Hello,

We sell robot kits online to hobby builders, schools and clubs. We want a tracked excavator chassis: the lower half of a toy digger, with two driven tracks and a powered slewing deck. It ships assembled, without arm, battery or electronics, and should look like a real digger's running gear. We expect to sell 50,000 a year.

Builders bring 3 to 8 V (6 V nominal) and a 1 A driver for each motor. They put up to 0.4 kg of battery and boards on the deck, near its turning axis. With that load on 6 V it should drive at 80 mm/s or more, turn on the spot, and swing the deck through a full turn in 10 to 20 s. The deck needs at least 500 degrees from stop to stop, and all motor leads must end on it. Give builders fixing points for boards and a body shell, and fit our stock speaker, 28 mm across and 7.6 mm deep.

For our carton, the running gear may be 280 mm long and 190 mm wide, and the whole 110 mm high without leads. The deck's tail must stay within 160 mm of the turning axis. Mass: 600 g at most.

Parcels get thrown, so a packed set must survive a 0.8 m drop. Most returns on such kits are thrown tracks, broken wires, and gears stripped when somebody forced the deck by hand. Use is indoors, on hard floors and carpet, with dust and hair. Motor noise must not reset a builder's controller.

We can pay about €9 a set, ex works and packed. The maker is a toy moulder working in plastics and rubber. He has no unscrewing moulds, and his people assemble by hand with screwdrivers and small presses.

Regards,
Product manager, robot kits

**Design reasoning**

**What the floor asks of a track**

At the limits, 0.6 kg of chassis and 0.4 kg of load give 10 N, or 5 N a track. The wheels on the ground span 115 mm and the tracks stand 130 mm apart. Turning on the spot at a friction of 1 takes 10 × 115 / 4 = 288 N mm, so each track pulls 288 / 130 = 2.2 N. At the 20.8 mm pitch radius that is 46 N mm. Rolling drag is estimated at 30 N mm, so I allow 80 N mm a sprocket.

The price points to one cheap motor, used three times: a 130-size brushed motor that runs free at 9,100 rpm on 6 V, gives 0.98 N mm at half speed and stalls at 1.96.

**Choices that torque, travel and price settle**

| Question | Option | Result |
|---|---|---|
| Track gears | Crown gear and three spur stages, 146:1 | 0.98 × 146 × 0.6 = 86 N mm: chosen |
| | Worm and spurs, about 0.28 efficient | Needs 292:1 for 80 N mm; free speed falls to 68 mm/s |
| Carrying the weight | Fixed skids | 5 N × 0.7 × 20.8 = 73 N mm, plus 46 to turn: too much |
| | Eight turning wheels | Within the 80 N mm: chosen |
| Track | 57 hinged shoes a side | 114 shoes and their pins to assemble |
| | One-piece rubber loop | One piece a side: chosen |
| Deck travel | Two fixed 30° lugs | About 300° |
| | Slip ring | Endless, but a costly bought part |
| | Loose ring between the lugs | 580°: chosen |

**Track drives inside the loops**

Each motor lies lengthwise between its track's runs, in a case with its gears. This leaves the frame's middle to the pivot and leads. The ratio is 30/10 × (35/11)² × 53/11 = 146.

A sprocket turns at 62 rpm free. Its 14 teeth advance the track 130 mm a turn, so free speed is 135 mm/s. At 30 N mm the motor keeps about 83 percent of that, or 111 mm/s.

On the floor a track slips at about 5 N × 20.8 = 104 N mm, before the 172 N mm stall on 6 V. On 3 V the motor stalls first, at 86. If something jams the sprocket on 8 V, the final gear sees 229 N mm. That is 17 N on its teeth, and 17 / (3.5 × 0.5 × 0.3) = 32 MPa, about half of acetal's yield of 65 MPa when cool. Repeated jams beside a hot motor have to be tested.

**Keeping the tracks on**

The loop is moulded 521 mm long and stretched over 529 mm, for an estimated 5 N of tension. No tensioner is fitted, so the tension left at the loop's shortest stretch, and once the rubber has relaxed, has to be measured; if it is too low, the loop must be moulded shorter. Two inner rows of links straddle the road wheels and the idler's ridge, with 0.45 mm free each side. The two road wheels beside the motors are narrower inward, to clear the gear cases.

Each road wheel turns on a stub of the bottom cover. A screw through the side frame holds the stub's outer end, so both ends are supported.

**A deck that turns 580 degrees with its wires**

The deck's sleeve sits round a plastic journal and rests on the pedestal. A fixed gear, keyed and held by three screws, overlaps the sleeve and leaves 0.3 mm of end float. The deck therefore cannot lift off unless something breaks. The close bearing is a screwed plate whose collar runs on the gear's hub with 0.1 mm of radial play. A ball turntable would run more freely, but the price rules it out.

The loose stop ring has a 40° tab. It travels 145° either way on the base, and the deck 145° either way on the ring. The four track leads pass an 11 mm bore in the middle and twist at most 290° from rest.

**A deck that yields to a hand**

A 20:1 worm, three spur stages and a pinion walking round the fixed gear give 1,946:1, so the deck turns at 4.7 rpm free. About 5 N of deck and load on a 21 mm ring needs 5 × 0.3 × 21 = 32 N mm. The motor gives 0.98 × 1,946 × 0.145 = 276 N mm even with the grease gone.

The worm's lead angle is only 6.3°, so a hand on the deck could lock it and strip teeth. A sprung clutch with six ridges therefore sits one shaft before the output. Its spring gives 1.7 N/mm × 6 mm = 10.2 N. I estimate that the deck slips at 0.55 to 0.85 N m by hand.

**Materials and processes**

| Pieces | Material | Process and what it asks |
|---|---|---|
| Frames, cover, deck, cases, lids, cheeks, pivot plate | ABS | Injection moulded; 1.3 to 2.2 mm main walls, drafted |
| Sprockets, idlers, carrier rollers | ABS | Injection moulded; sprockets and idlers part near mid-width |
| Tracks | Rubber | Moulded as loops; slides form shoes and slots |
| Most gears, fixed gear, stop ring, road wheels | Acetal | Injection moulded; gates in dimples or on free faces |
| Motor pinions, worm, clutch pinion | PA6 | Injection moulded; nylon yields to a knurl without splitting |
| Axles, clutch and output shafts, idler pins | Steel C10C | Cold headed with their collars or heads |
| Clutch spring | Spring steel | Coiled |

At 50,000 sets a year every plastic piece can have its own mould. The side frames leave theirs sideways, so the imitation rollers, spring and nuts cost no extra pieces. The worm's mould parts along its axis, so nothing unscrews.

**Leads and bought parts**

Bought are three motors, three 100 nF capacitors, eight 2 mm pins, 39 tapping screws, a cable tie and the speaker. A capacitor across each motor's terminals damps noise. The track leads are pressed into 1 mm slots under the pedestal, to keep a tug off the solder. These pinch a lead by only 0.1 mm, so they must be narrowed if it slips in a pull test. The slew motor's pair stays on the deck. With nothing to grip it, a tug would break its solder, so a cable tie through two holes in the deck's floor holds both leads down behind the slew box. The speaker lies magnet up in a ring, under two washer-head screws.

**Assembly and repair**

1. Press pinions and worm onto the motors. Build, grease and close both track drives, soldering on capacitors and leads.
2. Put them in the centre frame, thread the leads and screw on the bottom cover.
3. Add road wheels, side frames with idlers and carrier rollers, then sprockets and tracks.
4. Lay on the stop ring and deck at mid travel, leads untwisted; screw down the fixed gear and pivot plate.
5. Build the slew box and screw it to two deck posts; tie its leads down and add the speaker.

A track comes off without tools. The slew box lifts off once its cable tie is cut and two screws are out, at the one deck angle where the fixed gear's flange is notched for the pinion.

**Against the brief**

- Running gear 280 × 190 mm: met, about 247 × 170.
- Height 110 mm: met, 99.6. Tail 160 mm: met, 142.
- Mass 600 g: met, 521.
- Speed 80 mm/s: 111 by estimate; to be tested.
- Turning on the spot: to be tested. 86 N mm against 80 is a thin margin, and carpet may use it up.
- Full turn in 10 to 20 s: about 14 by estimate; to be tested.
- Travel 500°: met, 580.
- 3 to 8 V, 1 A drivers: met for current, 0.5 A stalled on 6 V and about 0.67 on 8 V; missed for the heat of a jammed track motor.
- Leads on the deck: met. Their life in twist and the slots' hold on them are to be tested.
- Fixing points: met, with six posts for a shell and sixteen for boards. They follow no standard hole pattern.
- Speaker: met; it has bare tags.
- Drop, thrown tracks, forced deck, motor noise: to be tested.
- Dust and hair: to be tested. Most gears are boxed in, but the slew pinion's pocket is open above, the cases have windows at the motors' terminals and no shaft has a seal.
- Hand assembly: screwdrivers and small presses do all but the soldering. Whether the maker can solder has to be asked; if not, the motors must come with leads and capacitors on.
- €9: not costed; pieces, bought parts, assembly and packing have to be priced before release. The common motor, plastic bearings, one-piece tracks and stop ring serve it.

Two weak spots remain. The track drives have no clutch, and a jammed motor heats up inside plastic at 0.5 A, which a plain 1 A limit never cuts off. Before release each track motor needs a thermal cut-out that opens before its case softens. That need is missed: the model lacks these cut-outs. A fuse won't serve, as a motor jammed on 3 V draws only 0.25 A, about what turning on the spot takes. The cut-out has to lie against the motor, whose flats are within 0.1 mm of the case and lid. Room for it there has to be worked out, and the temperature at which it opens has to be found by trial, with the motor jammed on 3 to 8 V. With its grease gone, the slew clutch may need 1.3 N mm at the motor, which stalls at 0.98 on 3 V; there too the motor stalls before the clutch slips, and its heat must be tested at 4 V, about the most at which it can stall so: 1.96 × 4 / 6 = 1.3 N mm.

design.py (build123d, millimetres) builds the pieces and their assembly, and ends with product, the parts list, where each made piece names the folder of its shop programs. Its other words: bodies: what moves as one, the first standing still; joins: how the copies of a body hold; joints: a tree, each at 0 in the pose drawn; flexible: thin and springy; stops: copies that meet at the end of a range; couples: gears, screws, belts and cables; followers: pushed along until they touch; rolls: how it runs on the floor; cables: drawn only; order: each copy with the way it comes from, and how far; show: about six seconds of the product at work; along: threaded on before the wire is fixed; pushed: stays until it is moved on; carries: the load of its use; yearly: how many are made in a year; spec: the ratings, loads, sizes and flows of such a product; drives: what moves each axis; tools: tool points with their payload. Part 1 of 3:

FILE: design.py
"""Tracked excavator chassis with a slewing deck: two track drives and a slew drive on 130-size motors.

x runs toward the sprockets, +y is the cab side, and the slew axis is x = y = 0.
Pieces of a track unit are drawn as they lie in the mould: X along the track, Y up, Z outward.
"""
import functools
import math

from build123d import *


# ---- Mouldings and screws
DRAFT, PIN_DRAFT = 0.8, 0.6  # walls and bosses; ribs and core pins
LEAN, PIN_LEAN = (math.tan(math.radians(a)) for a in (DRAFT, PIN_DRAFT))
WALL, CASE_WALL, RIB = 1.8, 1.3, 1.2
LEAD_IN = 0.3
SMALL_SCREW, BIG_SCREW, ROLLER_SCREW = (2.2, 8), (2.6, 10), (2, 8)  # diameter, length
SMALL_PILOT, BIG_PILOT, ROLLER_PILOT = 1.75, 2.05, 1.6
SMALL_CLEAR, BIG_CLEAR, ROLLER_CLEAR = 2.4, 2.9, 2.2
SMALL_BOSS, BIG_BOSS = 4.5, 5.4
SMALL_WELL, BIG_WELL = 4.6, 5.4  # room for the heads
DIMPLE_D, DIMPLE_DEPTH, GATE_ROOM = 2, 0.3, 0.6  # a gear's pin gate tears off in a dimple or on a free face, clear of its thrust faces

# ---- Running gear; places are (x, height)
GAUGE, TRACK_W = 130, 40
SPROCKET, IDLER = (100.5, 24.5), (-98.5, 28)
WHEEL_R, WHEEL_W, GUIDE_W = 19.5, 21.6, 14.6  # the seat on which the links lie
LIP_R, LIP_OUT, RIM_IN, RIM_BORE_R = 18.5, 11.6, 10, 17.4
SPROCKET_TEETH, SPROCKET_TIP_R, SPROCKET_ROOM = 14, 23.5, 0.9  # the track's tension draws the teeth into this room
TOOTH = ((18.5, 1.25), (21.5, 1.1), (22.5, 0.8), (SPROCKET_TIP_R, 0.35))  # radius and half width: the flank rolls into the slot
HUB_D, HUB_OUT, HUB_DISC_D, HUB_HOLE_D, HUB_BOLTS, HUB_BOLT_R = 25, 16, 16, 5.5, 10, 10.2
IDLER_HEAD_D, IDLER_HEAD_T, CHEEK_BOSS_D, CHEEK_BOSS_L = 4.6, 0.8, 7, 5.4
ROLLER_X, ROLLER_Z, ROLLER_R = [-54 + 38.3 * k for k in range(4)], 11.5, 7
CARRIER_X, CARRIER_Z, CARRIER_R, PEG_D = (-35, 41.5), 44, 7.5, 3.6
SHOES, SHOE_L, SHOE_T, SHOE_EDGE_T = 57, 6.4, 2.5, 1.6
LINK_H, LINK_OUT, LINK_W, LINK_ROWS = 2, 0.6, 2.5, (-16.5, -9, 9, 16.5)
HINGE_IN = (LINK_H - LINK_OUT) / 2  # the links bend about the pitch line, so far inside the shoes
PITCH_R = WHEEL_R + LINK_H - HINGE_IN
# The track is moulded 521 long and stretched on over a way of 529, which tensions it with about 5 N.
# Its pitch is then 9.28, and 9.35 under a pull of 3 N more; the sprocket's is 9.33.
TRACK_SHORT = 1.5  # the track is drawn as moulded, so its ends lie this far inside the two wheels' seats
ARCH_R, FRONT_ARCH, REAR_ARCH, SAG = 49.3, (81, 0.4), (-82, 0.3), (-70, 53.2)  # the moulded loop bows out beside the wheels, about these centres
ROAD_R, STUB_D, STUB_ROOT_D, STUB_BORE = ROLLER_Z - SHOE_T, 4.4, 6, 11  # a road wheel turns behind each imitation roller
ROAD_IN, NARROW_IN, NARROW_X = GUIDE_W / 2, 5.4, ROLLER_X[2]  # the tread's reach inward of the track's middle; less beside the motor

# ---- Side frame; stations are distances from the centre plane
JOINT, PANEL_IN, CHEEK_IN, FRAME_PARTING, PANEL, CHEEK_OUT, FLANGE_OUT = 53.9, 75.3, 76.1, 76.4, 77, 78.3, 79.8
SIDE_REAR, SIDE_FRONT, SIDE_BOTTOM, PANEL_TOP, RIDGE, FLANGE_TOP = -70, 76.8, 10, 26.3, 39, 41
SIDE_WALL, CHEEK_R, CHEEK_T = 1.6, 12.5, 2.2
SUPPORT_IN, SUPPORT_OUT, NOTCH_W = 72.5, 74.3, 16
STEP_X, STEP_OUT, STEP_TOP = (-12, 18.5), 68.5, 35
HOOD_X, HOOD_STEPS = 51, ((68, 34.4), (65, 40.4))  # station and height of each tier
CORNER_X, CORNER_TOP = 67.5, 30
ROLLER_HEAD_D, ROLLER_HEAD_OUT, ROLLER_FLANGE_D, ROLLER_SEAT = 12.6, 79.8, 16, 76.6
LONG_RIBS, LOUVRES, POCKETS = (-52.8, 49.8), ((29.5, 24), (21, 20.6), (13.5, 17.4)), (-33.5, 26)
PANEL_MIDDLE = (ROLLER_X[0] + ROLLER_X[-1]) / 2
CHEEK_NUTS, CHEEK_NUT_DZ = (-89.7, -74.5), 7.2
CHEEK_SCREWS, TONGUE_W, TONGUE_T = (-62, -50), 14, 3  # the tongue passes over the rear road wheel as the side frame goes on

# ---- Centre frame and bottom cover
FRAME_BOTTOM, FRAME_TOP, COVER_T = ROLLER_Z, 40, 1.7
ARM_REAR, ARM_FRONT, ARM_IN, WAIST, WAIST_R = -69.7, 76.5, 37.5, 38, 18
PEDESTAL_R, PEDESTAL_STEP, PEDESTAL_TOP, PEDESTAL_BLOCKS = 37, 44, 49.5, 24
JOURNAL_R, JOURNAL_TOP, JOURNAL_PLAY = 19.7, 63.3, 0.4  # the deck's sleeve rests round it with room; the plate's collar is the close bearing
WIRE_BORE_R, SPIGOT_R = 5.5, 7.2
RING_SCREW_R = 13.5
EAR_X, EAR_Y, EAR_Z, EAR_T = (15.5, 37), 36.3, 28.3, 1.8  # the cover's screws clamp the drives by these ears
COVER_SCREWS = [(x, s * y) for s in (-1, 1) for x, y in ((-58, 44.5), *((x, EAR_Y) for x in EAR_X))]
COVER_WELL_T = 1.6
LEAD_D, GRIP_X, GRIP_Y, GRIP_Z, GRIP_W = 1.1, (18, 22), 20, 37.5, 1  # slots that pinch the track motors' leads

# ---- Slew stop: a loose ring between a lug on the pedestal and a lug under the deck
STOP_R, LUG_ANGLE, TAB_ANGLE = 31, 30, 40
STOP_RING_R, STOP_RING_W, STOP_RING_T = 24, 3.5, 2
RING_TRAVEL = 180 - (LUG_ANGLE + TAB_ANGLE) / 2
SLEW = -8

# ---- Motor, 130 size
MOTOR_D, MOTOR_FLATS, MOTOR_L, MOTOR_CAP = 20.1, 15.1, 25, 5
MOTOR_NOSE, MOTOR_TAIL, MOTOR_BLOCK = (6.15, 1.7), (10, 2.3), (8.5, 1.4)
SHAFT_D, SHAFT_OUT, SHAFT_L = 2, 10, 38
TAG_X, TAG_Y, TAG_Z = 3, 9.9, -22.6
MOTOR_RPM, MOTOR_RATED, MOTOR_STALL = 9100, 0.00098, 0.00196  # at 6 V, running free; N m, rated at half that speed

# ---- Gears
MODULE, PRESSURE, SHIFT, BACKLASH = 0.5, 20, 0.25, 0.05
DEEPER = 0.1  # on the wheels' tips and the pinions' roots, so that a pair stays in contact across its bores' play
PIN_D, PIN_SEAT, RUNNING = 2, 2.04, 0.15
PRESS = 0.04  # each such seat is on a fine straight knurl, and is pressed home to a collar, a shoulder or its bore's floor
AXLE_D, END_PLAY, SHAFT_COLLAR_D, SHAFT_COLLAR_T = 3, 0.2, 5.2, 1
PIN_BORE, AXLE_BORE = PIN_D + RUNNING, AXLE_D + RUNNING  # greased, like all teeth; no shaft that runs in ABS turns faster than 65 rpm at 6 V


def polar(r, angle, about=(0, 0)):
    return about[0] + r * math.cos(math.radians(angle)), about[1] + r * math.sin(math.radians(angle))


def bearing(a, b):
    return math.degrees(math.atan2(b[1] - a[1], b[0] - a[0]))


def centres(teeth, other, module=MODULE):
    return module * (teeth + other) / 2


def meshed(a, teeth_a, phase_a, b, teeth_b):
    """The angle at which the gear at b stands in mesh with the gear at a."""
    line = bearing(a, b)
    return line + 180 + 180 / teeth_b - (phase_a - line) * teeth_a / teeth_b


# ---- Track drive, 146 : 1
# With the payload a sprocket needs about 30 N mm to run straight and 80 to turn on the spot.
MOTOR_TEETH, CROWN_TEETH, PINION_TEETH, STEP_TEETH, FINAL_TEETH = 10, 30, 11, 35, 53
DRIVE_Z, DRIVE_HALF, DRIVE_REAR, NOSE_X, NOSE_R = 23, 11.5, 11.5, 76.9, 16
CASE_IN, CASE_FLOOR, CASE_RIM, LID_OUT, LID_BOSS_OUT = 41, 42.5, 52, 53.8, 58.5
STEP_CENTRES = centres(PINION_TEETH, STEP_TEETH)
THIRD = polar(centres(PINION_TEETH, FINAL_TEETH), 163, SPROCKET)
SECOND = (THIRD[0] - math.sqrt(STEP_CENTRES**2 - (THIRD[1] - DRIVE_Z) ** 2), DRIVE_Z)
CROWN = (SECOND[0] - STEP_CENTRES, DRIVE_Z)
STEP_FACE, STEP_L, FINAL_FACE, FINAL_DISH, FINAL_HUB = 2, 6.2, 3.5, 0.9, 4.6
SECOND_OUT, THIRD_OUT, FINAL_OUT = 42.9, 45.5, 48.2
DRIVE_MOTOR_X, DRIVE_MOTOR_OUT, MOTOR_PINION_X, MOTOR_PINION_L = 47.5, 50.1, 52.5, 6
CROWN_R, CROWN_ROOT, CROWN_TIPS, CROWN_T = (7.4, 8.6), 3.25, (2.1, 2.25), 1.5  # root, and inner and outer tip, from the motor's axis
CROWN_TOP, CROWN_PLAY = DRIVE_MOTOR_OUT + CROWN_ROOT + CROWN_T, 0.05  # the teeth push it against a boss in the lid; the rest of its end play is on the case's side
CROWN_GATE, STEP_GATE = (5.6, 0), (5.2, 0)
DRIVE_SCREWS = [(14.6, DRIVE_Z), (52.5, DRIVE_Z - 8.2), (52.5, DRIVE_Z + 8.2), (81.5, 11.8)]
DRIVE_PINS = ((CROWN, 41, 16), (SECOND, 41, 12), (THIRD, 37.6, 16))  # place, inner end, length
PIN_CAP_D, PIN_CAP_H = 4, 0.65  # a cone on the lid over the third pin's seat, clear of the sprocket's rim
AXLE_IN, AXLE_L, AXLE_GRIP, BOSS_IN = 36, 38, 5.5, 34.5
AXLE_END, HUB_FLOOR = AXLE_IN + AXLE_L - GAUGE / 2, 1.5  # in the sprocket
TRACK_RATIO = CROWN_TEETH / MOTOR_TEETH * (STEP_TEETH / PINION_TEETH) ** 2 * FINAL_TEETH / PINION_TEETH

# ---- Deck
DECK_BOTTOM, DECK_FLOOR, DECK_RIM, DECK_EDGE_R = 64.5, 66.3, 71.5, 3
DECK_HALF, TAIL_X, TAIL_CORNER_X, TAIL_CORNER_R = 70.5, -141.5, -123, 14
CAB_X, CAB_Y, FRONT_X, STEP_FRONT_X, STEP_FRONT_Y = 66.3, 18.3, 39, 44.4, -37.5
DRUM_R, DRUM_BOTTOM, RIB_TOP = 40, 50.3, 71
BIG_POST_D, POST_D = 8, 4.6
BIG_POSTS = [(36, -52, 83), (-33.4, -53.5, 83), (-112, -50.5, 82.5), (-112, 50.5, 82.5), (-33, 53.5, 83), (8.2, 59.6, 77.7)]  # x, y, top
POSTS = [(-123.5, -41, 75.5), (-123.5, 41, 75.5), (-91, -39.5, 75.5), (-91, 39.5, 75.5), (-56.3, -23.4, 85.6), (-56.5, -48.8, 78.3), (-26.8, -49, 89),
         (-22, -38, 77.3), (29, -38, 77), (35.4, -8, 75.5), (29.6, 22, 77), (-34.2, -1, 74.5), (-27.5, 61, 73), (-27, 45, 72.5)]
BRACED_POSTS = [(-78, -24, 83.5), (-77, 6.4, 83.5)]
RIBS = [((-88, -69.5), (-88, 69.5), RIB_TOP), ((3, 37), (3, 69.5), RIB_TOP), ((42, 19), (42, 69.5), 71.3),  # from, to, top
        ((-88, 45), (-77.5, 45), RIB_TOP), ((-51, 45), (3, 45), RIB_TOP), ((-88, 60), (-77, 60), RIB_TOP), ((-55, 63.5), (-32.5, 63.5), RIB_TOP),
        ((-32.5, 60), (42, 60), RIB_TOP), ((3, 47.5), (42, 47.5), RIB_TOP), ((-68, 66.6), (-68, 69.5), RIB_TOP),
        ((-88, -53.5), (33, -53.5), RIB_TOP), ((-56, -38), (29, -38), 72), ((-88, -35), (-68, -35), RIB_TOP),
        ((-48, -38), (-29, -38), 77.5), ((-15, -38), (3.5, -38), 77.5), ((-28, -38), (-28, -25), RIB_TOP), ((60, 43), (65.3, 43), 73),
        ((-88, 31), (-60, 31), 66.7), ((-2, 27.5), (-2, 33.5), 67.3),
        *(((x, s * y), (-112, s * 50.5), 73) for s in (-1, 1) for x, y in ((-91, 39.5), (-123.5, 41)))]
FINS = [((-9.3, -38), (-9.3, -54), 83.5, 5), ((-45, -38), (-45, -54), 83, 6), ((-71.5, -35), (-71.5, -54), 77.3, 7),  # root, foot, top, length at the top
        ((-85.5, -42), (-76.5, -42), 78.5, 7), ((-86, -28), (-78, -28), 77.3, 7), ((-27, -49), (-27, -57), 82, 5.5),
        ((-33.4, -55), (-33.4, -69.5), 76, 7), ((36, -54), (36, -69.5), 76, 7), ((-32.5, 55), (-32.5, 69.5), 76, 5),
        ((-113, -52), (-118, -68), 76, 9), ((-113, 52), (-118, 68), 76, 9), ((0, -61), (0, -69.5), 73, 5), ((-76, -62), (-76, -69.5), 73, 4.5),
        ((-56.3, -23.4), (-66, -23.4), 79, 5), ((-56.3, -23.4), (-56.3, -31), 80, 5), ((-56.5, -48.8), (-56.5, -54), 76, 4.5),
        ((38, -29), (32.5, -29), 76, 1.5), ((38, 12), (33, 12), 76, 1.5), ((-23, 45), (-25, 34), 74, 9), ((-17, 45), (-17, 38.5), 73, 5)]
TAIL_TABS = [((-140.3, 0), (-132, 0)), ((-137.3, 29), (-129.3, 27.3)), ((-137.3, -29), (-129.3, -27.3))]
TAIL_SEAM_X, TAIL_HOLE, LEDGE_W, LEDGE_H = -112, (-132, 32.5), 7.5, 0.8
BOOM_WALL, BOOM_WALL_TOP = ((-33.5, -14), (3, 19)), 77
BOOM_LUGS, BOOM_LUG_X, BOOM_LUG_R, BOOM_PIN_D = ((-31.5, -23), (8, 16.5)), 44.5, 4.2, 2.6
TREAD, TREAD_SIZE, TREAD_T, RAIL_EYE = (49.2, -49.3), (10.4, 21), 2.5, (47, -63.3)
SWITCH, SWITCH_HOLE, SWITCH_FRAME = (-118, 0), (4.5, 10), (10.5, 16.5)
LAMPS_Y, LAMP_W, DRUM_TABS = (30, 59), 10.5, (-18, 18)
TIE, TIE_W, TIE_T, TIE_SPAN, TIE_HEAD = (-98, 24), 2.5, 1, 4, (4.5, 3.5, 3)  # a cable tie through the floor holds the slew motor's leads
SPEAKER, SPEAKER_D, SPEAKER_Z, SPEAKER_RIM, SPEAKER_SCREW_R, MAGNET_D = (-64.3, 52), 28, 70.4, 1.8, 17, 16
SPEAKER_NIP = 0.2  # the bosses stop short, so that the screws always bear on the rim
SPEAKER_SCREWS = [polar(SPEAKER_SCREW_R, a, SPEAKER) for a in (0, 180)]
PLATE_Z, PLATE_T, PLATE_R, COLLAR_R, COLLAR_TOP, HUB_R = 70.5, 1.5, 31.3, 12, 74, 7.7
COLLAR_PLAY, PLATE_LIP = 0.2, 1.2  # lips under the plate centre it on its three bosses
PLATE_SCREWS = [polar(28.3, a) for a in (-45, 53, -124.5)]
PLATE_PEGS = (((24.8, -11.5), 4, 76), ((21.5, 20), 3, 75))  # place, diameter, top

# ---- Slew drive, 1,946 : 1
RING_MODULE, RING_TEETH, RING_TEETH_TOP, RING_TOP, RING_R = 1, 49, 66.5, 67.5, 25.4
WELL_FLOOR, WELL_R, POCKET_R = JOURNAL_TOP - 0.3, 25.9, 6.8  # the fixed gear and its pinion lie sunk in the deck
WORM_D, WORM_L, WORM_X, WHEEL_TEETH = 4.5, 9, -41.3, 20
SMALL_TEETH, MIDDLE_TEETH, CLUTCH_TEETH, OUTPUT_TEETH = 10, 26, 30, 28
BOX_BOTTOM, BOX_SHELF, BOX_SPLIT, BOX_TOP, BOX_BOSS_TOP = 74, 77.6, 86.5, 96.5, 99.6
BOX_REAR, BOX_SHOULDER, BOX_FRONT, BOX_Y, BOX_HALF, BOX_LEFT, BOX_RIGHT = -70, -43.3, -12.3, 20, 11.5, 37, 2
SLEW_MOTOR_X, BOX_PIP = -43.5, (-34.5, 26.5)
OUTPUT_R, OUTPUT_ANGLE = centres(SMALL_TEETH, RING_TEETH, RING_MODULE), 157
OUTPUT = polar(OUTPUT_R, OUTPUT_ANGLE)
CLUTCH = polar(centres(PINION_TEETH, OUTPUT_TEETH), 58, OUTPUT)
WHEEL = (-36.2, BOX_Y + (WORM_D + MODULE * WHEEL_TEETH) / 2)
_a, _b, _c = centres(SMALL_TEETH, MIDDLE_TEETH), centres(SMALL_TEETH, CLUTCH_TEETH), math.dist(WHEEL, CLUTCH)
MIDDLE = polar(_a, bearing(WHEEL, CLUTCH) + math.degrees(math.acos((_a**2 + _c**2 - _b**2) / (2 * _a * _c))), WHEEL)
WHEEL_Z, MIDDLE_Z, GEARS_TOP, OUTPUT_Z, OUTPUT_FACE, CLUTCH_Z, DETENT_Z = 84.8, 81.9, 92.4, 76.5, 3.7, 76.1, 82
WHEEL_GATE, MIDDLE_GATE, PINION_GATE = (3.2, 0), (4.2, 0), (2.6, 0)
SLEW_PIN_Z, SLEW_PIN_L, PINION_Z, PINION_FLOOR, PINION_GRIP, PINION_TOP = 75, 20, WELL_FLOOR + 0.4, 1.2, 5, BOX_BOTTOM - 0.4
OUTPUT_SHAFT_Z, OUTPUT_SHAFT_L, CLUTCH_SHAFT_Z, CLUTCH_SHAFT_L = 60.3, 33, 73.4, 26
CLUTCH_FACE, FLANGE_D, FLANGE_T = 3, 9.2, 1.4
DETENTS, DETENT_R, DETENT_H, DETENT_FLANK = 6, (2.6, 4), 0.4, 25  # the flanks rise at so many degrees
# The spring gives 10.2 N seated and 10.9 N on the detents' crests. With the drag of its seat and of the gear's bore, the clutch lets go at 34 N mm
# greased and 46 dry. That is 0.32 to 0.35 N m on the deck and 0.6 to 1.3 N mm at the motor, which stalls at 0.98 on 3 V and 1.96 on 6 V.
# Forced round by hand, the deck slips at 0.55 to 0.85 N m.
SPRING_Z, SPRING_D, SPRING_WIRE, SPRING_L, SPRING_FREE, SPRING_COILS = 84.2, 5.2, 0.6, 9, 15, 8
BOX_SCREWS = (((-57.5, 33.9), -90, BOX_SHELF), ((-39, 6.1), 90, BOX_BOTTOM), ((-14.5, 34.8), -135, BOX_BOTTOM))  # place, way to the wall, foot
BOX_MOUNTS, BOX_SPARE_EAR, BOX_EAR_D, BOX_MOUNT_SEAT = (((-59, 5.2), 90), ((-41, 40.3), -90)), ((-9.4, 22), 180), 7, 89.5
SLEW_RATIO = WHEEL_TEETH * MIDDLE_TEETH / SMALL_TEETH * CLUTCH_TEETH / SMALL_TEETH * OUTPUT_TEETH / PINION_TEETH * RING_TEETH / SMALL_TEETH

BASE = (Align.CENTER, Align.CENTER, Align.MIN)
CUT = Mode.SUBTRACT
UPRIGHT = Rot(90, 0, 0)


# ---------------------------------------------------------------- Sketches and features
def level(z):
    return Plane.XY.offset(z)


def outline(points, radius=0):
    with BuildSketch() as sketch:
        Polygon(*(points if signed_area(points) > 0 else points[::-1]), align=None)
        if radius:
            fillet(sketch.vertices(), radius)
    return sketch.sketch


def signed_area(points):
    return sum(a[0] * b[1] - b[0] * a[1] for a, b in zip(points, [*points[1:], points[0]]))


def discs(d, *places):
    with BuildSketch() as sketch:
        with Locations(*(places or [(0, 0)])):
            Circle(d / 2)
    return sketch.sketch


def panes(size, *places):
    with BuildSketch() as sketch:
        with Locations(*places):
            Rectangle(*size)
    return sketch.sketch


def oval(length, width):
    """A slot shape that lies along Y."""
    with BuildSketch() as sketch:
        SlotOverall(length, width, rotation=90)
    return sketch.sketch


def sector(r0, r1, middle, angle):
    a, b = middle - angle / 2, middle + angle / 2
    with BuildSketch() as sketch:
        with BuildLine():
            ThreePointArc(polar(r1, a), polar(r1, middle), polar(r1, b))
            Line(polar(r1, b), polar(r0, b))
            ThreePointArc(polar(r0, b), polar(r0, middle), polar(r0, a))
            Line(polar(r0, a), polar(r1, a))
        make_face()
    return sketch.sketch


def ear(place, way, d):
    """A round ear with a neck that runs into the wall."""
    with BuildSketch() as sketch:
        with Locations(polar(1.5, way, place)):
            SlotCenterToCenter(3, d, rotation=way)
    return sketch.sketch


def drawn(sketch, z0, z1, draft=DRAFT):
    """The sketch from z0 to z1, narrowing on its way by the draft."""
    solids = []
    for face in sketch.faces():
        if draft:
            far = face.outer_wire().offset_2d(-abs(z1 - z0) * math.tan(math.radians(draft)), kind=Kind.INTERSECTION)
            solids.append(Solid.make_loft([Pos(0, 0, z0) * face.outer_wire(), Pos(0, 0, z1) * far], ruled=True))
        else:
            solids.append(Solid.extrude(Pos(0, 0, z0) * face, (0, 0, z1 - z0)))
    return solids


def turned(*profile, at=(0, 0)):
    """A profile of (radius, z) revolved about Z."""
    return Pos(*at) * Solid.revolve(Face(Wire.make_polygon([(r, 0, z) for r, z in profile])), 360, Axis.Z)


def boss(at, d, root, tip):
    """A round boss, d across at its tip."""
    return turned((0, root), (d / 2 + LEAN * abs(tip - root), root), (d / 2, tip), (0, tip), at=at)


def hole(at, d, mouth, end, lean=PIN_LEAN, lead=LEAD_IN):
    """A cored hole, d across at its end, with a lead-in at its mouth."""
    r, way = d / 2, math.copysign(1, end - mouth)
    wide = r + lean * abs(end - mouth)
    return turned((0, mouth), (wide + lead, mouth), (wide, mouth + way * lead), (r, end), (0, end), at=at)


def bore(d, mouth, end, lead=LEAD_IN):
    """A gear's bore, without draft."""
    return hole((0, 0), d, mouth, end, 0, lead)


def dimple(at, face, way):
    """The hollow for a gate's stub; way is 1 if it goes up from the face."""
    floor = face + way * DIMPLE_DEPTH
    return turned((0, face), (DIMPLE_D / 2, face), (DIMPLE_D / 2 - DIMPLE_DEPTH, floor), (0, floor), at=at)


def pilot(at, d, mouth, end):
    """A tapping screw's hole, d across in the middle of the thread."""
    return hole(at, d - 2 * PIN_LEAN * max(abs(end - mouth) - 3, 0), mouth, end)


def rib(a, b, z0, z1, top_length=None, t=RIB):
    """A drafted rib from a to b; with top_length it slopes down toward b."""
    length, lean = math.dist(a, b), PIN_LEAN * abs(z1 - z0)
    sections = [Wire.make_polygon([(x0, -w, z), (x1, -w, z), (x1, w, z), (x0, w, z)])
                for x0, x1, w, z in ((0, length, t / 2 + lean, z0), (lean, top_length or length - lean, t / 2, z1))]
    return Pos(*a) * Rot(0, 0, bearing(a, b)) * Solid.make_loft(sections, ruled=True)


def arc_rib(middle, angle, z0, z1, t=2.4):
    """A drafted lug of the slew stop."""
    lean = LEAN * abs(z1 - z0)
    return Solid.make_loft([Pos(0, 0, z) * sector(STOP_R - t / 2 + less, STOP_R + t / 2 - less, middle, angle - 2 * math.degrees(less / STOP_R)).wire()
                            for z, less in ((z0, 0), (z1, lean))], ruled=True)


def bar(profile, x0, x1, lean0=0.0, lean1=0.0):
    """A profile of (station, height) from x0 to x1; each end moves by its lean for each millimetre inward of the panel."""
    return Solid.make_loft([Wire.make_polygon([(x + lean * (FRAME_PARTING - out), high, out) for out, high in profile])
                            for x, lean in ((x0, lean0), (x1, lean1))], ruled=True)


def tooth_angle(r, teeth, shift, module=MODULE, backlash=BACKLASH):
    """Half the angle that an involute tooth takes at radius r, in radians."""
    pressure = math.radians(PRESSURE)
    there = math.acos(min(module * teeth / 2 * math.cos(pressure) / r, 1))
    return (math.pi / 2 + 2 * shift * math.tan(pressure) - backlash / module) / teeth + math.tan(pressure) - pressure - math.tan(there) + there


def gear(teeth, shift, module=MODULE, backlash=BACKLASH):
    """An involute gear's outline, with a tooth on +X."""
    pitch = module * teeth / 2
    root, tip = pitch + module * (shift - 1.2) - DEEPER * (shift > 0), pitch + module * (shift + 0.9) + DEEPER * (shift < 0)
    base = pitch * math.cos(math.radians(PRESSURE))
    start = base if base > root + 0.2 * module else root
    radii = (start, 0.6 * start + 0.4 * tip, tip)

    def point(r, side, tooth):
        return polar(r, 360 * tooth / teeth + side * math.degrees(tooth_angle(r, teeth, shift, module, backlash)))

    edges = []
    for k in range(teeth):
        rising, falling = [point(r, -1, k) for r in radii], [point(r, 1, k) for r in radii[::-1]]
        gap = [falling[-1], *([point(root, 1, k), point(root, -1, k + 1)] if start > root else []), point(start, -1, k + 1)]
        edges += [Edge.make_three_point_arc(*rising), Edge.make_line(rising[-1], falling[0]), Edge.make_three_point_arc(*falling), *(Edge.make_line(a, b) for a, b in zip(gap, gap[1:]))]
    return Face(Wire(edges))


# ---------------------------------------------------------------- Track and wheels
def track_path():
    """The pitch line as moulded: a loop that starts at the sprocket's front."""
    wheel = PITCH_R - TRACK_SHORT
    circles = [(*SPROCKET, wheel), (*FRONT_ARCH, ARCH_R), *((x, CARRIER_Z, CARRIER_R - HINGE_IN) for x in CARRIER_X[::-1]), (*REAR_ARCH, ARCH_R), (*IDLER, wheel), (*SAG, ARCH_R),
               *((x, ROLLER_Z, ROAD_R - HINGE_IN) for x in (ROLLER_X[0], ROLLER_X[-1])), (*SPROCKET, wheel)]
    normals = [0, *((bearing(a, b) - math.degrees(math.acos((a[2] - b[2]) / math.dist(a[:2], b[:2])))) % 360 for a, b in zip(circles, circles[1:])), 360]
    runs = []
    for k, (x, z, r) in enumerate(circles):
        runs.append((math.radians(normals[k + 1] - normals[k]) * r, (x, z), r, normals[k], True))
        if k + 1 < len(circles):
            leaves, meets = (polar(c[2], normals[k + 1], c) for c in circles[k:k + 2])
            runs.append((math.dist(leaves, meets), (x, z), r, normals[k + 1], False))
    return runs


def on_track(share):
    """A place on the shoes' inner face, a share of the pitch line along, with X pointing away from the wheels."""
    runs = track_path()
    s = share * sum(run[0] for run in runs)
    for length, centre, r, normal, curved in runs:
        if s <= length:
            break
        s -= length
    normal += math.degrees(s / r) * curved
    return Pos(*polar(s * (not curved), normal + 90, polar(r + HINGE_IN, normal, centre))) * Rot(0, 0, normal)


def shoe_section(less=0.0):
    half = TRACK_W / 2
    with BuildSketch(Plane.XZ) as sketch:
        with BuildLine():
            ThreePointArc((SHOE_EDGE_T - less, -half), (SHOE_T - less, 0), (SHOE_EDGE_T - less, half))
            Polyline((SHOE_EDGE_T - less, half), (0, half), (0, -half), (SHOE_EDGE_T - less, -half))
        make_face()
    return sketch.sketch


def make_track():
    """Rubber of 80 Shore A, with equal pitches; the sprocket's teeth enter the slots between the shoes. Cured as an oval, not as a round ring"""
    with BuildPart() as shoe:
        extrude(shoe_section(), SHOE_L / 2, both=True)
        Box(2 * SHOE_T + 1, SHOE_L - 2, TRACK_W + 1, mode=CUT)  # a channel between two grousers
        extrude(shoe_section(0.5), SHOE_L / 2 - 1, both=True)
        with Locations((1, 0, -11.5), (1, 0, 11.5)):
            Box(1.1, 2.8, 3.6, align=(Align.MIN, Align.CENTER, Align.CENTER))  # bolt pads
            with Locations((1.1, 0, 0)):
                Cylinder(0.65, 0.6, rotation=(0, 90, 0), mode=CUT)
    link = outline([(LINK_OUT, -3.8), (LINK_OUT, 3.8), (-LINK_H, 1.6), (-LINK_H, -1.6)])
    links = [drawn(link, row - LINK_W / 2, row + LINK_W / 2, 0)[0] for row in LINK_ROWS]
    with BuildPart() as track:
        add([on_track((k + 0.5) / SHOES) * shoe.part.solid() for k in range(SHOES)] + [on_track(k / SHOES) * one for k in range(SHOES) for one in links])
    return track.part


def rim_profile(r, inside, flare=0.3):
    """A wheel's rim or hub, drafted both ways from its middle plane."""
    half = WHEEL_W / 2
    lean = LEAN * half
    return [(r + 0.06, 0), (r + 0.06 - lean, half), (inside + flare, half), (inside, 0), (inside + flare, -half), (r + 0.06 - lean, -half)]


def make_sprocket():
    """Pressed on until the axle's end meets the floor of its bore, which leaves its rim 1.2 from the gear case."""
    hub_r, web, step = HUB_D / 2, 0.8, LINK_ROWS[2] + LINK_W / 2
    tooth = outline([(r, -half) for r, half in TOOTH] + list(TOOTH[::-1]))
    with BuildPart() as sprocket:
        add(turned((WHEEL_R + 0.06, 0), (WHEEL_R + 0.06 - LEAN * step, step), (LIP_R + 0.1, step), (LIP_R, LIP_OUT), (RIM_BORE_R + 0.15, LIP_OUT), (RIM_BORE_R, 0),
                   (RIM_BORE_R + 0.3, -RIM_IN), (WHEEL_R + 0.06 - LEAN * RIM_IN, -RIM_IN)))
        add(turned((WHEEL_R - 1, -web), (WHEEL_R - 1, web), (hub_r + 0.3, web), (hub_r, HUB_OUT - 0.5), (hub_r - 0.5, HUB_OUT), (HUB_DISC_D / 2, HUB_OUT), (HUB_DISC_D / 2 - 0.3, HUB_OUT + 1),
                   (0, HUB_OUT + 1), (0, -6), (3.1, -6), (3.4, AXLE_END - 1), (4.2, AXLE_END - 0.5), (4.35, HUB_OUT - 1.6), (hub_r - 1.6, HUB_OUT - 1.6), (hub_r - 1.3, -web)))
        with PolarLocations(0, SPROCKET_TEETH):
            add(drawn(tooth, 0, GUIDE_W / 2) + drawn(tooth, 0, -GUIDE_W / 2))
        with PolarLocations(0, 4, 45):
            add(rib((2.5, 0), (hub_r - 1, 0), HUB_OUT - 1, 1, t=1))
        with Locations((0, 0, HUB_OUT)), PolarLocations(HUB_BOLT_R, HUB_BOLTS):
            add(turned((0, 0), (1.3, 0), (1.3, 0.5), (0.7, 0.5), (0.7, 1.1), (0, 1.1)))
        with Locations((0, 0, HUB_OUT + 1)), PolarLocations(5.6, 16):
            Box(3.4, 0.5, 0.5, mode=CUT)
        add(boss((0, 0), HUB_HOLE_D, HUB_OUT + 1, AXLE_END + HUB_FLOOR), mode=CUT)
        add([hole((0, 0), AXLE_D + 0.05, -6, AXLE_END - AXLE_GRIP), bore(AXLE_D - PRESS, AXLE_END - AXLE_GRIP - PRESS, AXLE_END, PRESS)], mode=CUT)
    return sprocket.part


def make_idler():
    hub = AXLE_BORE / 2
    ridge = WHEEL_R + LINK_H - 0.2
    with BuildPart() as idler:
        add(turned(*rim_profile(WHEEL_R, RIM_BORE_R + 0.2)))
        chamfer(idler.edges().filter_by(GeomType.CIRCLE).group_by(SortBy.RADIUS)[-2], 0.5)
        add(turned((WHEEL_R - 1, -GUIDE_W / 2), (ridge - 0.1, -GUIDE_W / 2), (ridge, 0), (ridge - 0.1, GUIDE_W / 2), (WHEEL_R - 1, GUIDE_W / 2)))  # runs between the links
        add(turned(*rim_profile(hub + 1.7, hub, PIN_LEAN * WHEEL_W / 2)))
        with PolarLocations(0, 6, 20):
            add([rib((hub + 0.8, 0), (WHEEL_R - 0.8, 0), 0, s * (WHEEL_W / 2 - 1.5), t=1.3) for s in (-1, 1)])
    return idler.part


def make_carrier_roller():
    """Its outer face lies on z = 0."""
    long, wide = SUPPORT_IN - JOINT - 2 * END_PLAY, GUIDE_W - 0.4
    r = PEG_D / 2 + 0.12
    with BuildPart() as roller:
        add(turned((r + LEAD_IN, 0), (CARRIER_R - 0.2, 0), (CARRIER_R, -wide), (CARRIER_R - 1.3, -wide), (CARRIER_R - 1.5, -1.5),
                   (r + 1.4, -1.5), (r + 1.15, -long), (r - LEAN * long, -long), (r, -LEAD_IN)))
    return roller.part


def road_wheel(inward):
    """Rolls on the shoes between the inner rows of links, and guides them; z = 0 is the track's middle"""
    r, web, outward, hub = STUB_D / 2 + 0.1, 0.7, GUIDE_W / 2, PANEL_IN - END_PLAY - GAUGE / 2
    with BuildPart() as wheel:
        for s, tread, end in ((1, outward, hub), (-1, inward, inward)):
            rim, inside = ROAD_R - PIN_LEAN * tread, r + PIN_LEAN * end
            add(turned((r, 0), (ROAD_R, 0), (rim, s * (tread - 0.4)), (rim - 0.4, s * tread), (ROAD_R - 1.4, s * tread), (ROAD_R - 1.55, s * web),
                       (r + 1.5, s * web), (r + 1.35, s * end), (inside + LEAD_IN, s * end), (inside, s * (end - LEAD_IN))))
    return wheel.part


def make_road_wheel():
    return road_wheel(ROAD_IN)


def make_narrow_wheel():
    return road_wheel(NARROW_IN)


# ---------------------------------------------------------------- Side frames
def roof(out, below=0.0):
    """The height of the side frame's sloping top at a station."""
    return PANEL_TOP + (RIDGE - PANEL_TOP) * (PANEL - out) / (PANEL - JOINT) - below


def roof_notch(x, top):
    """The opening behind an upper support, in which its roller turns."""
    return bar([(SUPPORT_IN, PANEL_TOP - 1), (SUPPORT_IN, top), (JOINT - 5, top), (JOINT - 5, PANEL_TOP - 1)], x - NOTCH_W / 2, x + NOTCH_W / 2, -LEAN, LEAN)


def sprocket_room():
    """A shallow hollow in the front end plate, which the sprocket's teeth pass"""
    return boss(SPROCKET, 2 * (SPROCKET_TIP_R + SPROCKET_ROOM), JOINT - 1, (GAUGE + GUIDE_W) / 2 + SPROCKET_ROOM)


def tier(out, top, x0, x1, less=0.0):
    """A raised block on the sloping top, or with less its hollow."""
    inner = JOINT - bool(less)
    return bar([(out - less, PANEL_TOP - 2), (out - less, top - less), (inner, top - less + 2 * LEAN * (out - inner)), (inner, PANEL_TOP - 2)], x0 + less, x1 - less, -LEAN, LEAN * (x1 < HOOD_X or bool(less)))


def side_room():
    inner, end = JOINT - 1, SIDE_FRONT - SIDE_WALL
    with BuildPart() as room:
        add(bar([(PANEL_IN, 0), (PANEL_IN, roof(PANEL_IN, 1.9)), (inner, roof(inner, 1.9)), (inner, 0)], SIDE_REAR + SIDE_WALL + 0.2, end - 0.4, -LEAN, LEAN))
        add([tier(out, top, HOOD_X, end + SIDE_WALL - 0.4, SIDE_WALL) for out, top in HOOD_STEPS] + [tier(STEP_OUT, STEP_TOP, *STEP_X, SIDE_WALL)])
        add(bar([(PANEL_IN, PANEL_TOP - 3), (PANEL_IN, CORNER_TOP - 1.1), (66, CORNER_TOP + 2.6), (66, PANEL_TOP - 3)], CORNER_X + SIDE_WALL, end - 0.4, -LEAN, LEAN))
        add([boss((x, IDLER[1]), SMALL_BOSS, PANEL_IN - 0.5, inner - 1) for x in CHEEK_SCREWS], mode=CUT)
        add(boss(SPROCKET, 2 * (SPROCKET_TIP_R + SPROCKET_ROOM + RIB), PANEL_IN, inner), mode=CUT)  # the wall behind the sprocket's hollow
    return room.part


@functools.cache
def make_right_frame():
    part, front = FRAME_PARTING, SIDE_FRONT - SIDE_WALL
    low, lift = SIDE_BOTTOM, LEAN * (FRAME_PARTING - JOINT)
    with BuildPart() as frame:
        # shell, with its raised tiers and end plates
        add(bar([(PANEL, low), (PANEL, PANEL_TOP), (JOINT, RIDGE), (JOINT, low + 1), (PANEL_IN - 0.5, low + 1), (PANEL_IN - 0.5, low)], SIDE_REAR + 1, SIDE_FRONT - 1))
        add([tier(out, top, HOOD_X, front + 0.5) for out, top in HOOD_STEPS] + [tier(STEP_OUT, STEP_TOP, *STEP_X)])
        add(bar([(PANEL, PANEL_TOP - 2), (PANEL, CORNER_TOP), (67, CORNER_TOP + 4), (67, PANEL_TOP - 2)], CORNER_X, front + 0.5, -LEAN))
        add(bar([(part, low), (part, FLANGE_TOP), (JOINT, FLANGE_TOP - lift), (JOINT, low + lift)], SIDE_REAR, SIDE_REAR + SIDE_WALL, LEAN, LEAN))
        add(bar([(part, low), (part, CORNER_TOP + 1), (68.5, 35.4), (66, FLANGE_TOP), (JOINT, FLANGE_TOP + lift), (JOINT, low + lift)], front, SIDE_FRONT, -LEAN, -LEAN))
        add(bar([(part, low), (part, FLANGE_TOP), (FLANGE_OUT, FLANGE_TOP - 1), (FLANGE_OUT, low)], SIDE_REAR, SIDE_REAR + SIDE_WALL))
        add(bar([(part, low), (part, CORNER_TOP + 1), (FLANGE_OUT - 0.5, CORNER_TOP), (FLANGE_OUT - 0.5, low)], front, SIDE_FRONT))
        # upper supports
        for x in CARRIER_X:
            with BuildSketch(level(SUPPORT_IN)):
                add(outline([(x - 5.5, PANEL_TOP), (x + 5.5, PANEL_TOP), (x + 4, CARRIER_Z), (x - 4, CARRIER_Z)]))
                with Locations((x, CARRIER_Z)):
                    Circle(4)
            extrude(amount=SUPPORT_OUT - SUPPORT_IN)
            add([bar([(SUPPORT_OUT - 1, PANEL_TOP), (SUPPORT_OUT - 1, 33), (SUPPORT_OUT, 33), (PANEL - 0.6, PANEL_TOP)], x + dx - 0.5, x + dx + 0.5) for dx in (-2.9, 2.9)]
                + [bar([(SUPPORT_OUT - 1, PANEL_TOP), (SUPPORT_OUT - 1, 41), (SUPPORT_OUT + 0.6, 41), (SUPPORT_OUT + 0.6, PANEL_TOP)], x - 1, x + 1)])
        add(side_room(), mode=CUT)
        add([roof_notch(x, FLANGE_TOP + 10) for x in CARRIER_X] + [sprocket_room()], mode=CUT)
        add(bar([(57.5, 36), (JOINT + 0.5, FRAME_TOP - WALL - 0.05), (51, FRAME_TOP - WALL - 0.1), (51, 36.4)], -25, 32, LEAN, -LEAN))  # hooks under the centre frame
        with Locations(*((x, CARRIER_Z) for x in CARRIER_X)):
            peg = SUPPORT_IN - JOINT + WALL
            add(turned((0, SUPPORT_IN - peg), (PEG_D / 2 - LEAN * peg - LEAD_IN, SUPPORT_IN - peg), (PEG_D / 2 - LEAN * peg, SUPPORT_IN - peg + LEAD_IN), (PEG_D / 2, SUPPORT_IN),
                       (3.6, SUPPORT_IN), (3.6, SUPPORT_OUT + 0.8), (1.8, SUPPORT_OUT + 0.8), (1.8, SUPPORT_OUT + 1.6), (0, SUPPORT_OUT + 1.6)))
            with Locations((0, 0, SUPPORT_OUT + 0.8)), PolarLocations(2.8, 8):
                Cylinder(0.5, 0.6, align=BASE)
            add(boss((0, 0), 2.2, SUPPORT_OUT + 1.6, SUPPORT_IN + 0.5), mode=CUT)
        # idler cheek with its eye, imitation spring and nuts
        with BuildSketch(level(CHEEK_IN)):
            with Locations(IDLER):
                Circle(CHEEK_R)
            add(outline([(IDLER[0], IDLER[1] - CHEEK_R), (-84, IDLER[1] - CHEEK_R), (-74, 13), (SIDE_REAR + 0.8, 13), (SIDE_REAR + 0.8, IDLER[1] + CHEEK_R), (IDLER[0], IDLER[1] + CHEEK_R)]))
        extrude(amount=CHEEK_OUT - CHEEK_IN)
        with BuildSketch(level(CHEEK_OUT)), Locations(IDLER):
            SlotOverall(14.4, 9.8)
            SlotOverall(9.8, 5.8, mode=CUT)
        extrude(amount=1.5)
        coils = [(r, 4.5 + 2.1 * k + dz) for k in range(7) for r, dz in ((2.2, 0), (2.9, 0.3), (2.9, 0.8), (2.2, 1.1))]
        spring = Pos(IDLER[0] + 7, IDLER[1], CHEEK_OUT - 0.4) * Rot(0, 90, 0) * turned((0, 0), (1, 0), (1.2, 2.5), (2.2, 3.5), *coils, (2.2, 20.3), (0, 20.3))
        add(spring.split(level(CHEEK_OUT - 0.2)))
        with Locations(*((x, IDLER[1] + s * CHEEK_NUT_DZ, CHEEK_OUT) for x in CHEEK_NUTS for s in (-1, 1))):
            add(drawn(outline([polar(1.9, 60 * k) for k in range(6)]), 0, 1.1, 0))
            Cylinder(0.9, 2, align=BASE)
        # panel: foot bead, grab ribs, louvres and pockets
        add(drawn(panes((front - SIDE_REAR - 1, 2), ((SIDE_REAR + front + 1) / 2, low + 1)), PANEL, PANEL + 1, 0))
        with BuildSketch(level(PANEL)), Locations(*((x, 23.6) for x in LONG_RIBS)):
            SlotOverall(22.6, 3)
        extrude(amount=2.2, taper=12)
        with BuildSketch(level(PANEL)):
            for length, high in LOUVRES:
                with Locations((PANEL_MIDDLE, high)):
                    SlotOverall(length, 1.4)
        extrude(amount=0.7)
        add(drawn(panes((10, 4.8), *((x, 20.7) for x in POCKETS)), PANEL, PANEL - 0.5, 0), mode=CUT)
        # imitation track rollers; the frame's screws lie in their hubs
        with Locations(*((x, ROLLER_Z) for x in ROLLER_X)):
            add(turned((0, PANEL_IN), (ROLLER_R - 1, PANEL_IN), (ROLLER_R, PANEL_IN + 0.6), (ROLLER_FLANGE_D / 2, PANEL_IN + 0.6), (ROLLER_FLANGE_D / 2, PANEL), (ROLLER_HEAD_D / 2, PANEL), (ROLLER_HEAD_D / 2, ROLLER_HEAD_OUT),
                       (3, ROLLER_HEAD_OUT), (2.9, ROLLER_HEAD_OUT + 1.2), (0, ROLLER_HEAD_OUT + 1.2)))
            with Locations((0, 0, ROLLER_HEAD_OUT)), PolarLocations(4.6, 8):
                Cylinder(0.7, 0.7, align=BASE)
            add(turned((3.4, PANEL_IN), (4.9, PANEL_IN), (4.8, ROLLER_HEAD_OUT - 1.6), (3.5, ROLLER_HEAD_OUT - 1.6)), mode=CUT)
            add(turned((0, PANEL_IN), (ROLLER_CLEAR / 2, PANEL_IN), (ROLLER_CLEAR / 2, ROLLER_SEAT), (2, ROLLER_SEAT), (2.05, ROLLER_HEAD_OUT + 1.2), (0, ROLLER_HEAD_OUT + 1.2)), mode=CUT)
        # hatch on the hood, and a bead at the foot of its upper tier
        ledge, (out, top) = HOOD_STEPS[0][1], HOOD_STEPS[1]
        add(bar([(out - 1.5, top - 0.5), (out - 1.5, top + 0.45), (JOINT, top + 0.75), (JOINT, top - 0.5)], HOOD_X + 3.5, front - 3.5, -LEAN, LEAN))
        add(bar([(out - 0.5, ledge - 0.5), (out + 1, ledge - 0.5), (out + 1, ledge + 0.5), (out - 0.5, ledge + 1.2)], HOOD_X + 0.5, front + 0.4))
        # treads of the step, rising inward so that they leave the mould
        add([bar([(out, STEP_TOP - 0.5), (out, STEP_TOP + 0.5 * k), (JOINT + 3, STEP_TOP + 0.5 * k + 0.15), (JOINT + 3, STEP_TOP + 0.1)], STEP_X[0] + 1.5, STEP_X[1] - 1.5, -LEAN, LEAN)
             for k, out in enumerate((66.8, 64.8, 62.8, 60.8), 1)])
        add([pilot((x, IDLER[1]), SMALL_PILOT, JOINT, JOINT + 14) for x in CHEEK_SCREWS] + [hole(IDLER, AXLE_BORE, CHEEK_OUT, CHEEK_IN)], mode=CUT)
    return frame.part


def make_left_frame():
    return mirror(make_right_frame(), Plane.XY)


def make_inner_cheek():
    """About the idler's axis, with the face toward the idler on z = 0."""
    root, tongue = SIDE_REAR - IDLER[0], CHEEK_SCREWS[-1] - IDLER[0] + 4
    with BuildPart() as cheek:
        with BuildSketch():
            Circle(CHEEK_R)
            Rectangle(root, 2 * CHEEK_R, align=(Align.MIN, Align.CENTER))
        extrude(amount=-CHEEK_T)
        with BuildSketch(), Locations((root - 1, 0)):
            Rectangle(tongue - root + 1, TONGUE_W, align=(Align.MIN, Align.CENTER))
        extrude(amount=-TONGUE_T)
        add([rib((root - 0.85, -CHEEK_R), (root - 0.85, CHEEK_R), -CHEEK_T, -CHEEK_BOSS_L, t=1.6), rib((2, 0), (root - 1, 0), -CHEEK_T, 0.4 - CHEEK_BOSS_L, t=3),
             boss((0, 0), CHEEK_BOSS_D, -CHEEK_T, -CHEEK_BOSS_L)])
        add([bore(AXLE_D - PRESS, 0, -CHEEK_BOSS_L)] + drawn(discs(SMALL_CLEAR, *((x - IDLER[0], 0) for x in CHEEK_SCREWS)), 0, -TONGUE_T, 0), mode=CUT)
    return cheek.part


def idler_pin_profile():
    r, head, length = AXLE_D / 2, IDLER_HEAD_D / 2, CHEEK_OUT - JOINT + CHEEK_BOSS_L
    return [(0, -length), (r - LEAD_IN, -length), (r, LEAD_IN - length), (r, 0), (head, 0), (head, IDLER_HEAD_T - 0.2), (head - 0.2, IDLER_HEAD_T), (0, IDLER_HEAD_T)]


def make_idler_pin():
    """Its head bears on z = 0 in the outer cheek's eye; its tip is knurled for the inner cheek and drawn plain"""
    with BuildPart() as pin:
        add(turned(*idler_pin_profile()))
    return pin.part


# ---------------------------------------------------------------- Centre frame and cover
def frame_plan(inset=0.0, reach=JOINT - 0.1):
    """The H of the centre frame."""
    rear, front, arm, waist = ARM_REAR + inset, ARM_FRONT - inset, ARM_IN + inset, WAIST - inset
    half = [(waist, arm), (front, arm), (front, reach), (rear, reach), (rear, arm), (-waist, arm)]
    with BuildSketch() as sketch:
        add(outline(half + [(x, -y) for x, y in half[::-1]]))
        fillet([v for v in sketch.vertices() if abs(v.X) < WAIST + 1], WAIST_R + inset)
    return sketch.sketch


def pedestal(less=0.0):
    """The pedestal and its journal, or with less their hollow."""
    neck, foot = PEDESTAL_R - 1.4, FRAME_TOP - WALL - bool(less)
    return turned((0, foot), (PEDESTAL_R - less, foot), (PEDESTAL_R - less - 0.1, PEDESTAL_STEP - less), (neck - less, PEDESTAL_STEP - less), (neck - less - 0.1, PEDESTAL_TOP - less),
                  (JOURNAL_R + 0.18 - less, PEDESTAL_TOP - less), (JOURNAL_R - less, JOURNAL_TOP - less - 0.5), (JOURNAL_R - less - 0.5, JOURNAL_TOP - less), (0, JOURNAL_TOP - less))

def frame_openings():
    """Where the track drives and the inner cheeks pass the end walls."""
    places = [((x, s * (y + 10)), (8, 20)) for s in (-1, 1) for x, y in ((ARM_FRONT - 1, CASE_IN - 1.6), (ARM_REAR + 1, JOINT - TONGUE_T - 0.5))]
    return [drawn(panes(size, at), FRAME_BOTTOM, FRAME_TOP - WALL)[0] for at, size in places]


def ring_key(play=0.0):
    return panes((4 + 2 * play, 3 + 2 * play), (-SPIGOT_R, 0))


RING_SCREWS = [polar(RING_SCREW_R, a) for a in (0, 120, 240)]


def make_centre_frame():
    under = FRAME_TOP - WALL
    with BuildPart() as frame:
        add(drawn(frame_plan(), FRAME_BOTTOM, FRAME_TOP))
        fillet([e for e in frame.faces().sort_by(Axis.Z)[-1].edges() if abs(e.center().Y) < ARM_IN + 2], 1.5)
        add(pedestal())
        with PolarLocations(0, PEDESTAL_BLOCKS):
            add(drawn(panes((2, 6.6), (PEDESTAL_R - 1.4, 0)), PEDESTAL_STEP - 0.5, PEDESTAL_TOP - 0.4))
        add(drawn(frame_plan(WALL, JOINT + 5), FRAME_BOTTOM, under) + [pedestal(WALL)] + frame_openings(), mode=CUT)
        # guide and lug for the stop ring
        add(turned((STOP_RING_R - 1.5, PEDESTAL_TOP), (STOP_RING_R - 0.15, PEDESTAL_TOP), (STOP_RING_R - 0.15, PEDESTAL_TOP + STOP_RING_T - LEAD_IN),
                   (STOP_RING_R - 0.15 - LEAD_IN, PEDESTAL_TOP + STOP_RING_T), (STOP_RING_R - 1.5, PEDESTAL_TOP + STOP_RING_T)))
        add(drawn(sector(STOP_R - 1.2, STOP_R + 1.2, 180, LUG_ANGLE), PEDESTAL_TOP, PEDESTAL_TOP + 3, 0))
        # forks for the carrier rollers' pegs
        for s in (-1, 1):
            y = s * (JOINT - 1.2)
            add([rib((x - 5, y), (x + 5, y), FRAME_TOP, CARRIER_Z + 3, t=1.4) for x in CARRIER_X])
        fork = PEG_D / 2 - 0.05
        with BuildSketch(Plane.XZ.offset(JOINT - 1), Plane.XZ.offset(1 - JOINT)):
            for x in CARRIER_X:
                with Locations((x, CARRIER_Z)):
                    Circle(fork)
                add(outline([(x - fork, CARRIER_Z), (x + fork, CARRIER_Z), (x + fork + 0.2, CARRIER_Z + 3), (x - fork - 0.2, CARRIER_Z + 3)]))
        extrude(amount=2, both=True, mode=CUT)
        # strain relief for the leads
        mouth, half = GRIP_Z - 1.8, GRIP_W / 2
        add([rib((GRIP_X[0] - 2.5, s * GRIP_Y), (GRIP_X[1] + 2.5, s * GRIP_Y), PEDESTAL_TOP - WALL, mouth) for s in (-1, 1)])
        with BuildSketch(Plane.XZ), Locations(*((x, mouth) for x in GRIP_X)):
            add(outline([(half + 0.4, 0), (half, 0.7), (half, 2.6), (-half, 2.6), (-half, 0.7), (-half - 0.4, 0)]))
        extrude(amount=GRIP_Y + RIB, both=True, mode=CUT)
        # screw bosses, and ribs that hold the drives down
        add([boss(at, BIG_BOSS, under, EAR_Z) for at in COVER_SCREWS] + [boss(at, BIG_BOSS, JOURNAL_TOP - WALL, JOURNAL_TOP - 10) for at in RING_SCREWS])
        add([rib((x, s * (CASE_IN + 1)), (x, s * (CASE_RIM - 2)), under, DRIVE_Z + DRIVE_HALF) for s in (-1, 1) for x in (20, 62)])
        add([pilot(at, BIG_PILOT, EAR_Z, under) for at in COVER_SCREWS] + [pilot(at, BIG_PILOT, JOURNAL_TOP, JOURNAL_TOP - 10) for at in RING_SCREWS], mode=CUT)
        add([hole((0, 0), 2 * SPIGOT_R + 0.15, JOURNAL_TOP, JOURNAL_TOP - WALL)] + drawn(ring_key(0.08), JOURNAL_TOP, JOURNAL_TOP - WALL, 0), mode=CUT)
    return frame.part


def well_top(at):
    return EAR_Z - EAR_T * (at[0] in EAR_X)


def wheel_face(x):
    """The station of a road wheel's inner face."""
    return GAUGE / 2 - (NARROW_IN if x == NARROW_X else ROAD_IN)


def stub(x):
    """A road wheel's axle on the +y side, with a shoulder under the cover's top face; the side frame's screw goes into its end."""
    r, shoulder = STUB_D / 2, wheel_face(x) - END_PLAY
    with BuildPart() as axle:
        add(turned((0, shoulder - 6), (1.5, shoulder - 6), (STUB_ROOT_D / 2, shoulder - 2), (STUB_ROOT_D / 2, shoulder), (0, shoulder)))
        split(bisect_by=Plane.XZ, keep=Keep.BOTTOM)
        add(turned((0, shoulder - 0.3), (r, shoulder - 0.3), (r, PANEL_IN - LEAD_IN), (r - LEAD_IN, PANEL_IN), (0, PANEL_IN)))
        add(pilot((0, 0), ROLLER_PILOT, PANEL_IN, PANEL_IN - STUB_BORE), mode=CUT)
    return Pos(x, 0, ROLLER_Z) * Rot(-90, 0, 0) * axle.part


def make_bottom_cover():
    """Closes the undercarriage and carries the road wheels; the tracks' tension draws the side frames against its rear edge"""
    top, under = FRAME_BOTTOM, FRAME_BOTTOM - COVER_T
    rear, front, edge, root = SIDE_REAR + SIDE_WALL + 0.25, SIDE_FRONT - SIDE_WALL - 0.8, PANEL_IN - 0.2, JOINT - 2
    with BuildPart() as cover:
        with BuildSketch(level(top)):
            add(frame_plan())
            for s in (-1, 1):
                add(outline([(rear - LEAN * (edge - root), s * root), (front, s * root), (front, s * edge), (rear, s * edge)]))
                add(panes((2 * ROAD_R + 1.2, TRACK_W), *((x, s * (wheel_face(x) - 0.7 + TRACK_W / 2)) for x in ROLLER_X)), mode=CUT)
        extrude(amount=-COVER_T)
        for x in ROLLER_X:
            add([stub(x), mirror(stub(x), Plane.XZ, mode=Mode.PRIVATE)])
        add([boss(at, BIG_WELL + 2.8, top, well_top(at)) for at in COVER_SCREWS])
        add([rib((s * (WAIST - WALL - 1.05), -18), (s * (WAIST - WALL - 1.05), 18), top, top + 2.5, t=1.4) for s in (-1, 1)]
            + [rib((x - 2, s * (LID_OUT + 0.7)), (x + 2, s * (LID_OUT + 0.7)), top, top + 2.5) for s in (-1, 1) for x in (14, 72.4)]
            + [rib((x, -70), (x, 70), top, top + 4) for x in (-28, -4, 8)])
        add([turned((0, under), (BIG_WELL / 2 + 0.2, under), (BIG_WELL / 2, well_top(at) - COVER_WELL_T), (BIG_CLEAR / 2, well_top(at) - COVER_WELL_T),
                    (BIG_CLEAR / 2, well_top(at)), (0, well_top(at)), at=at) for at in COVER_SCREWS], mode=CUT)
    return cover.part


# ---------------------------------------------------------------- Track drive
def drive_plan(inset=0.0):
    low, high, nose, r = DRIVE_Z - DRIVE_HALF + inset, DRIVE_Z + DRIVE_HALF - inset, NOSE_X + inset, NOSE_R - inset
    shoulder = FRAME_TOP - WALL - inset
    x, z = SPROCKET
    with BuildSketch() as sketch:
        with BuildLine():
            Polyline((x, z + r), (nose, z + r), (nose, shoulder), (73 + inset / 3, shoulder), (68 + inset / 3, high), (DRIVE_REAR + inset, high),
                     (DRIVE_REAR + inset, low), (nose, low), (nose, z - r), (x, z - r))
            ThreePointArc((x, z - r), (x + r, z), (x, z + r))
        make_face()
    return sketch.sketch


def cradle_slot(d, x):
    """A U that takes one of the motor's bosses."""
    r, axis = d / 2 + 0.05, DRIVE_MOTOR_OUT
    with BuildSketch(Plane.YZ.offset(x)) as slot:
        with Locations((DRIVE_Z, axis)):
            Circle(r)
        add(outline([(DRIVE_Z - r, axis), (DRIVE_Z + r, axis), (DRIVE_Z + r + 0.2, axis + 7), (DRIVE_Z - r - 0.2, axis + 7)]))
    return slot.sketch
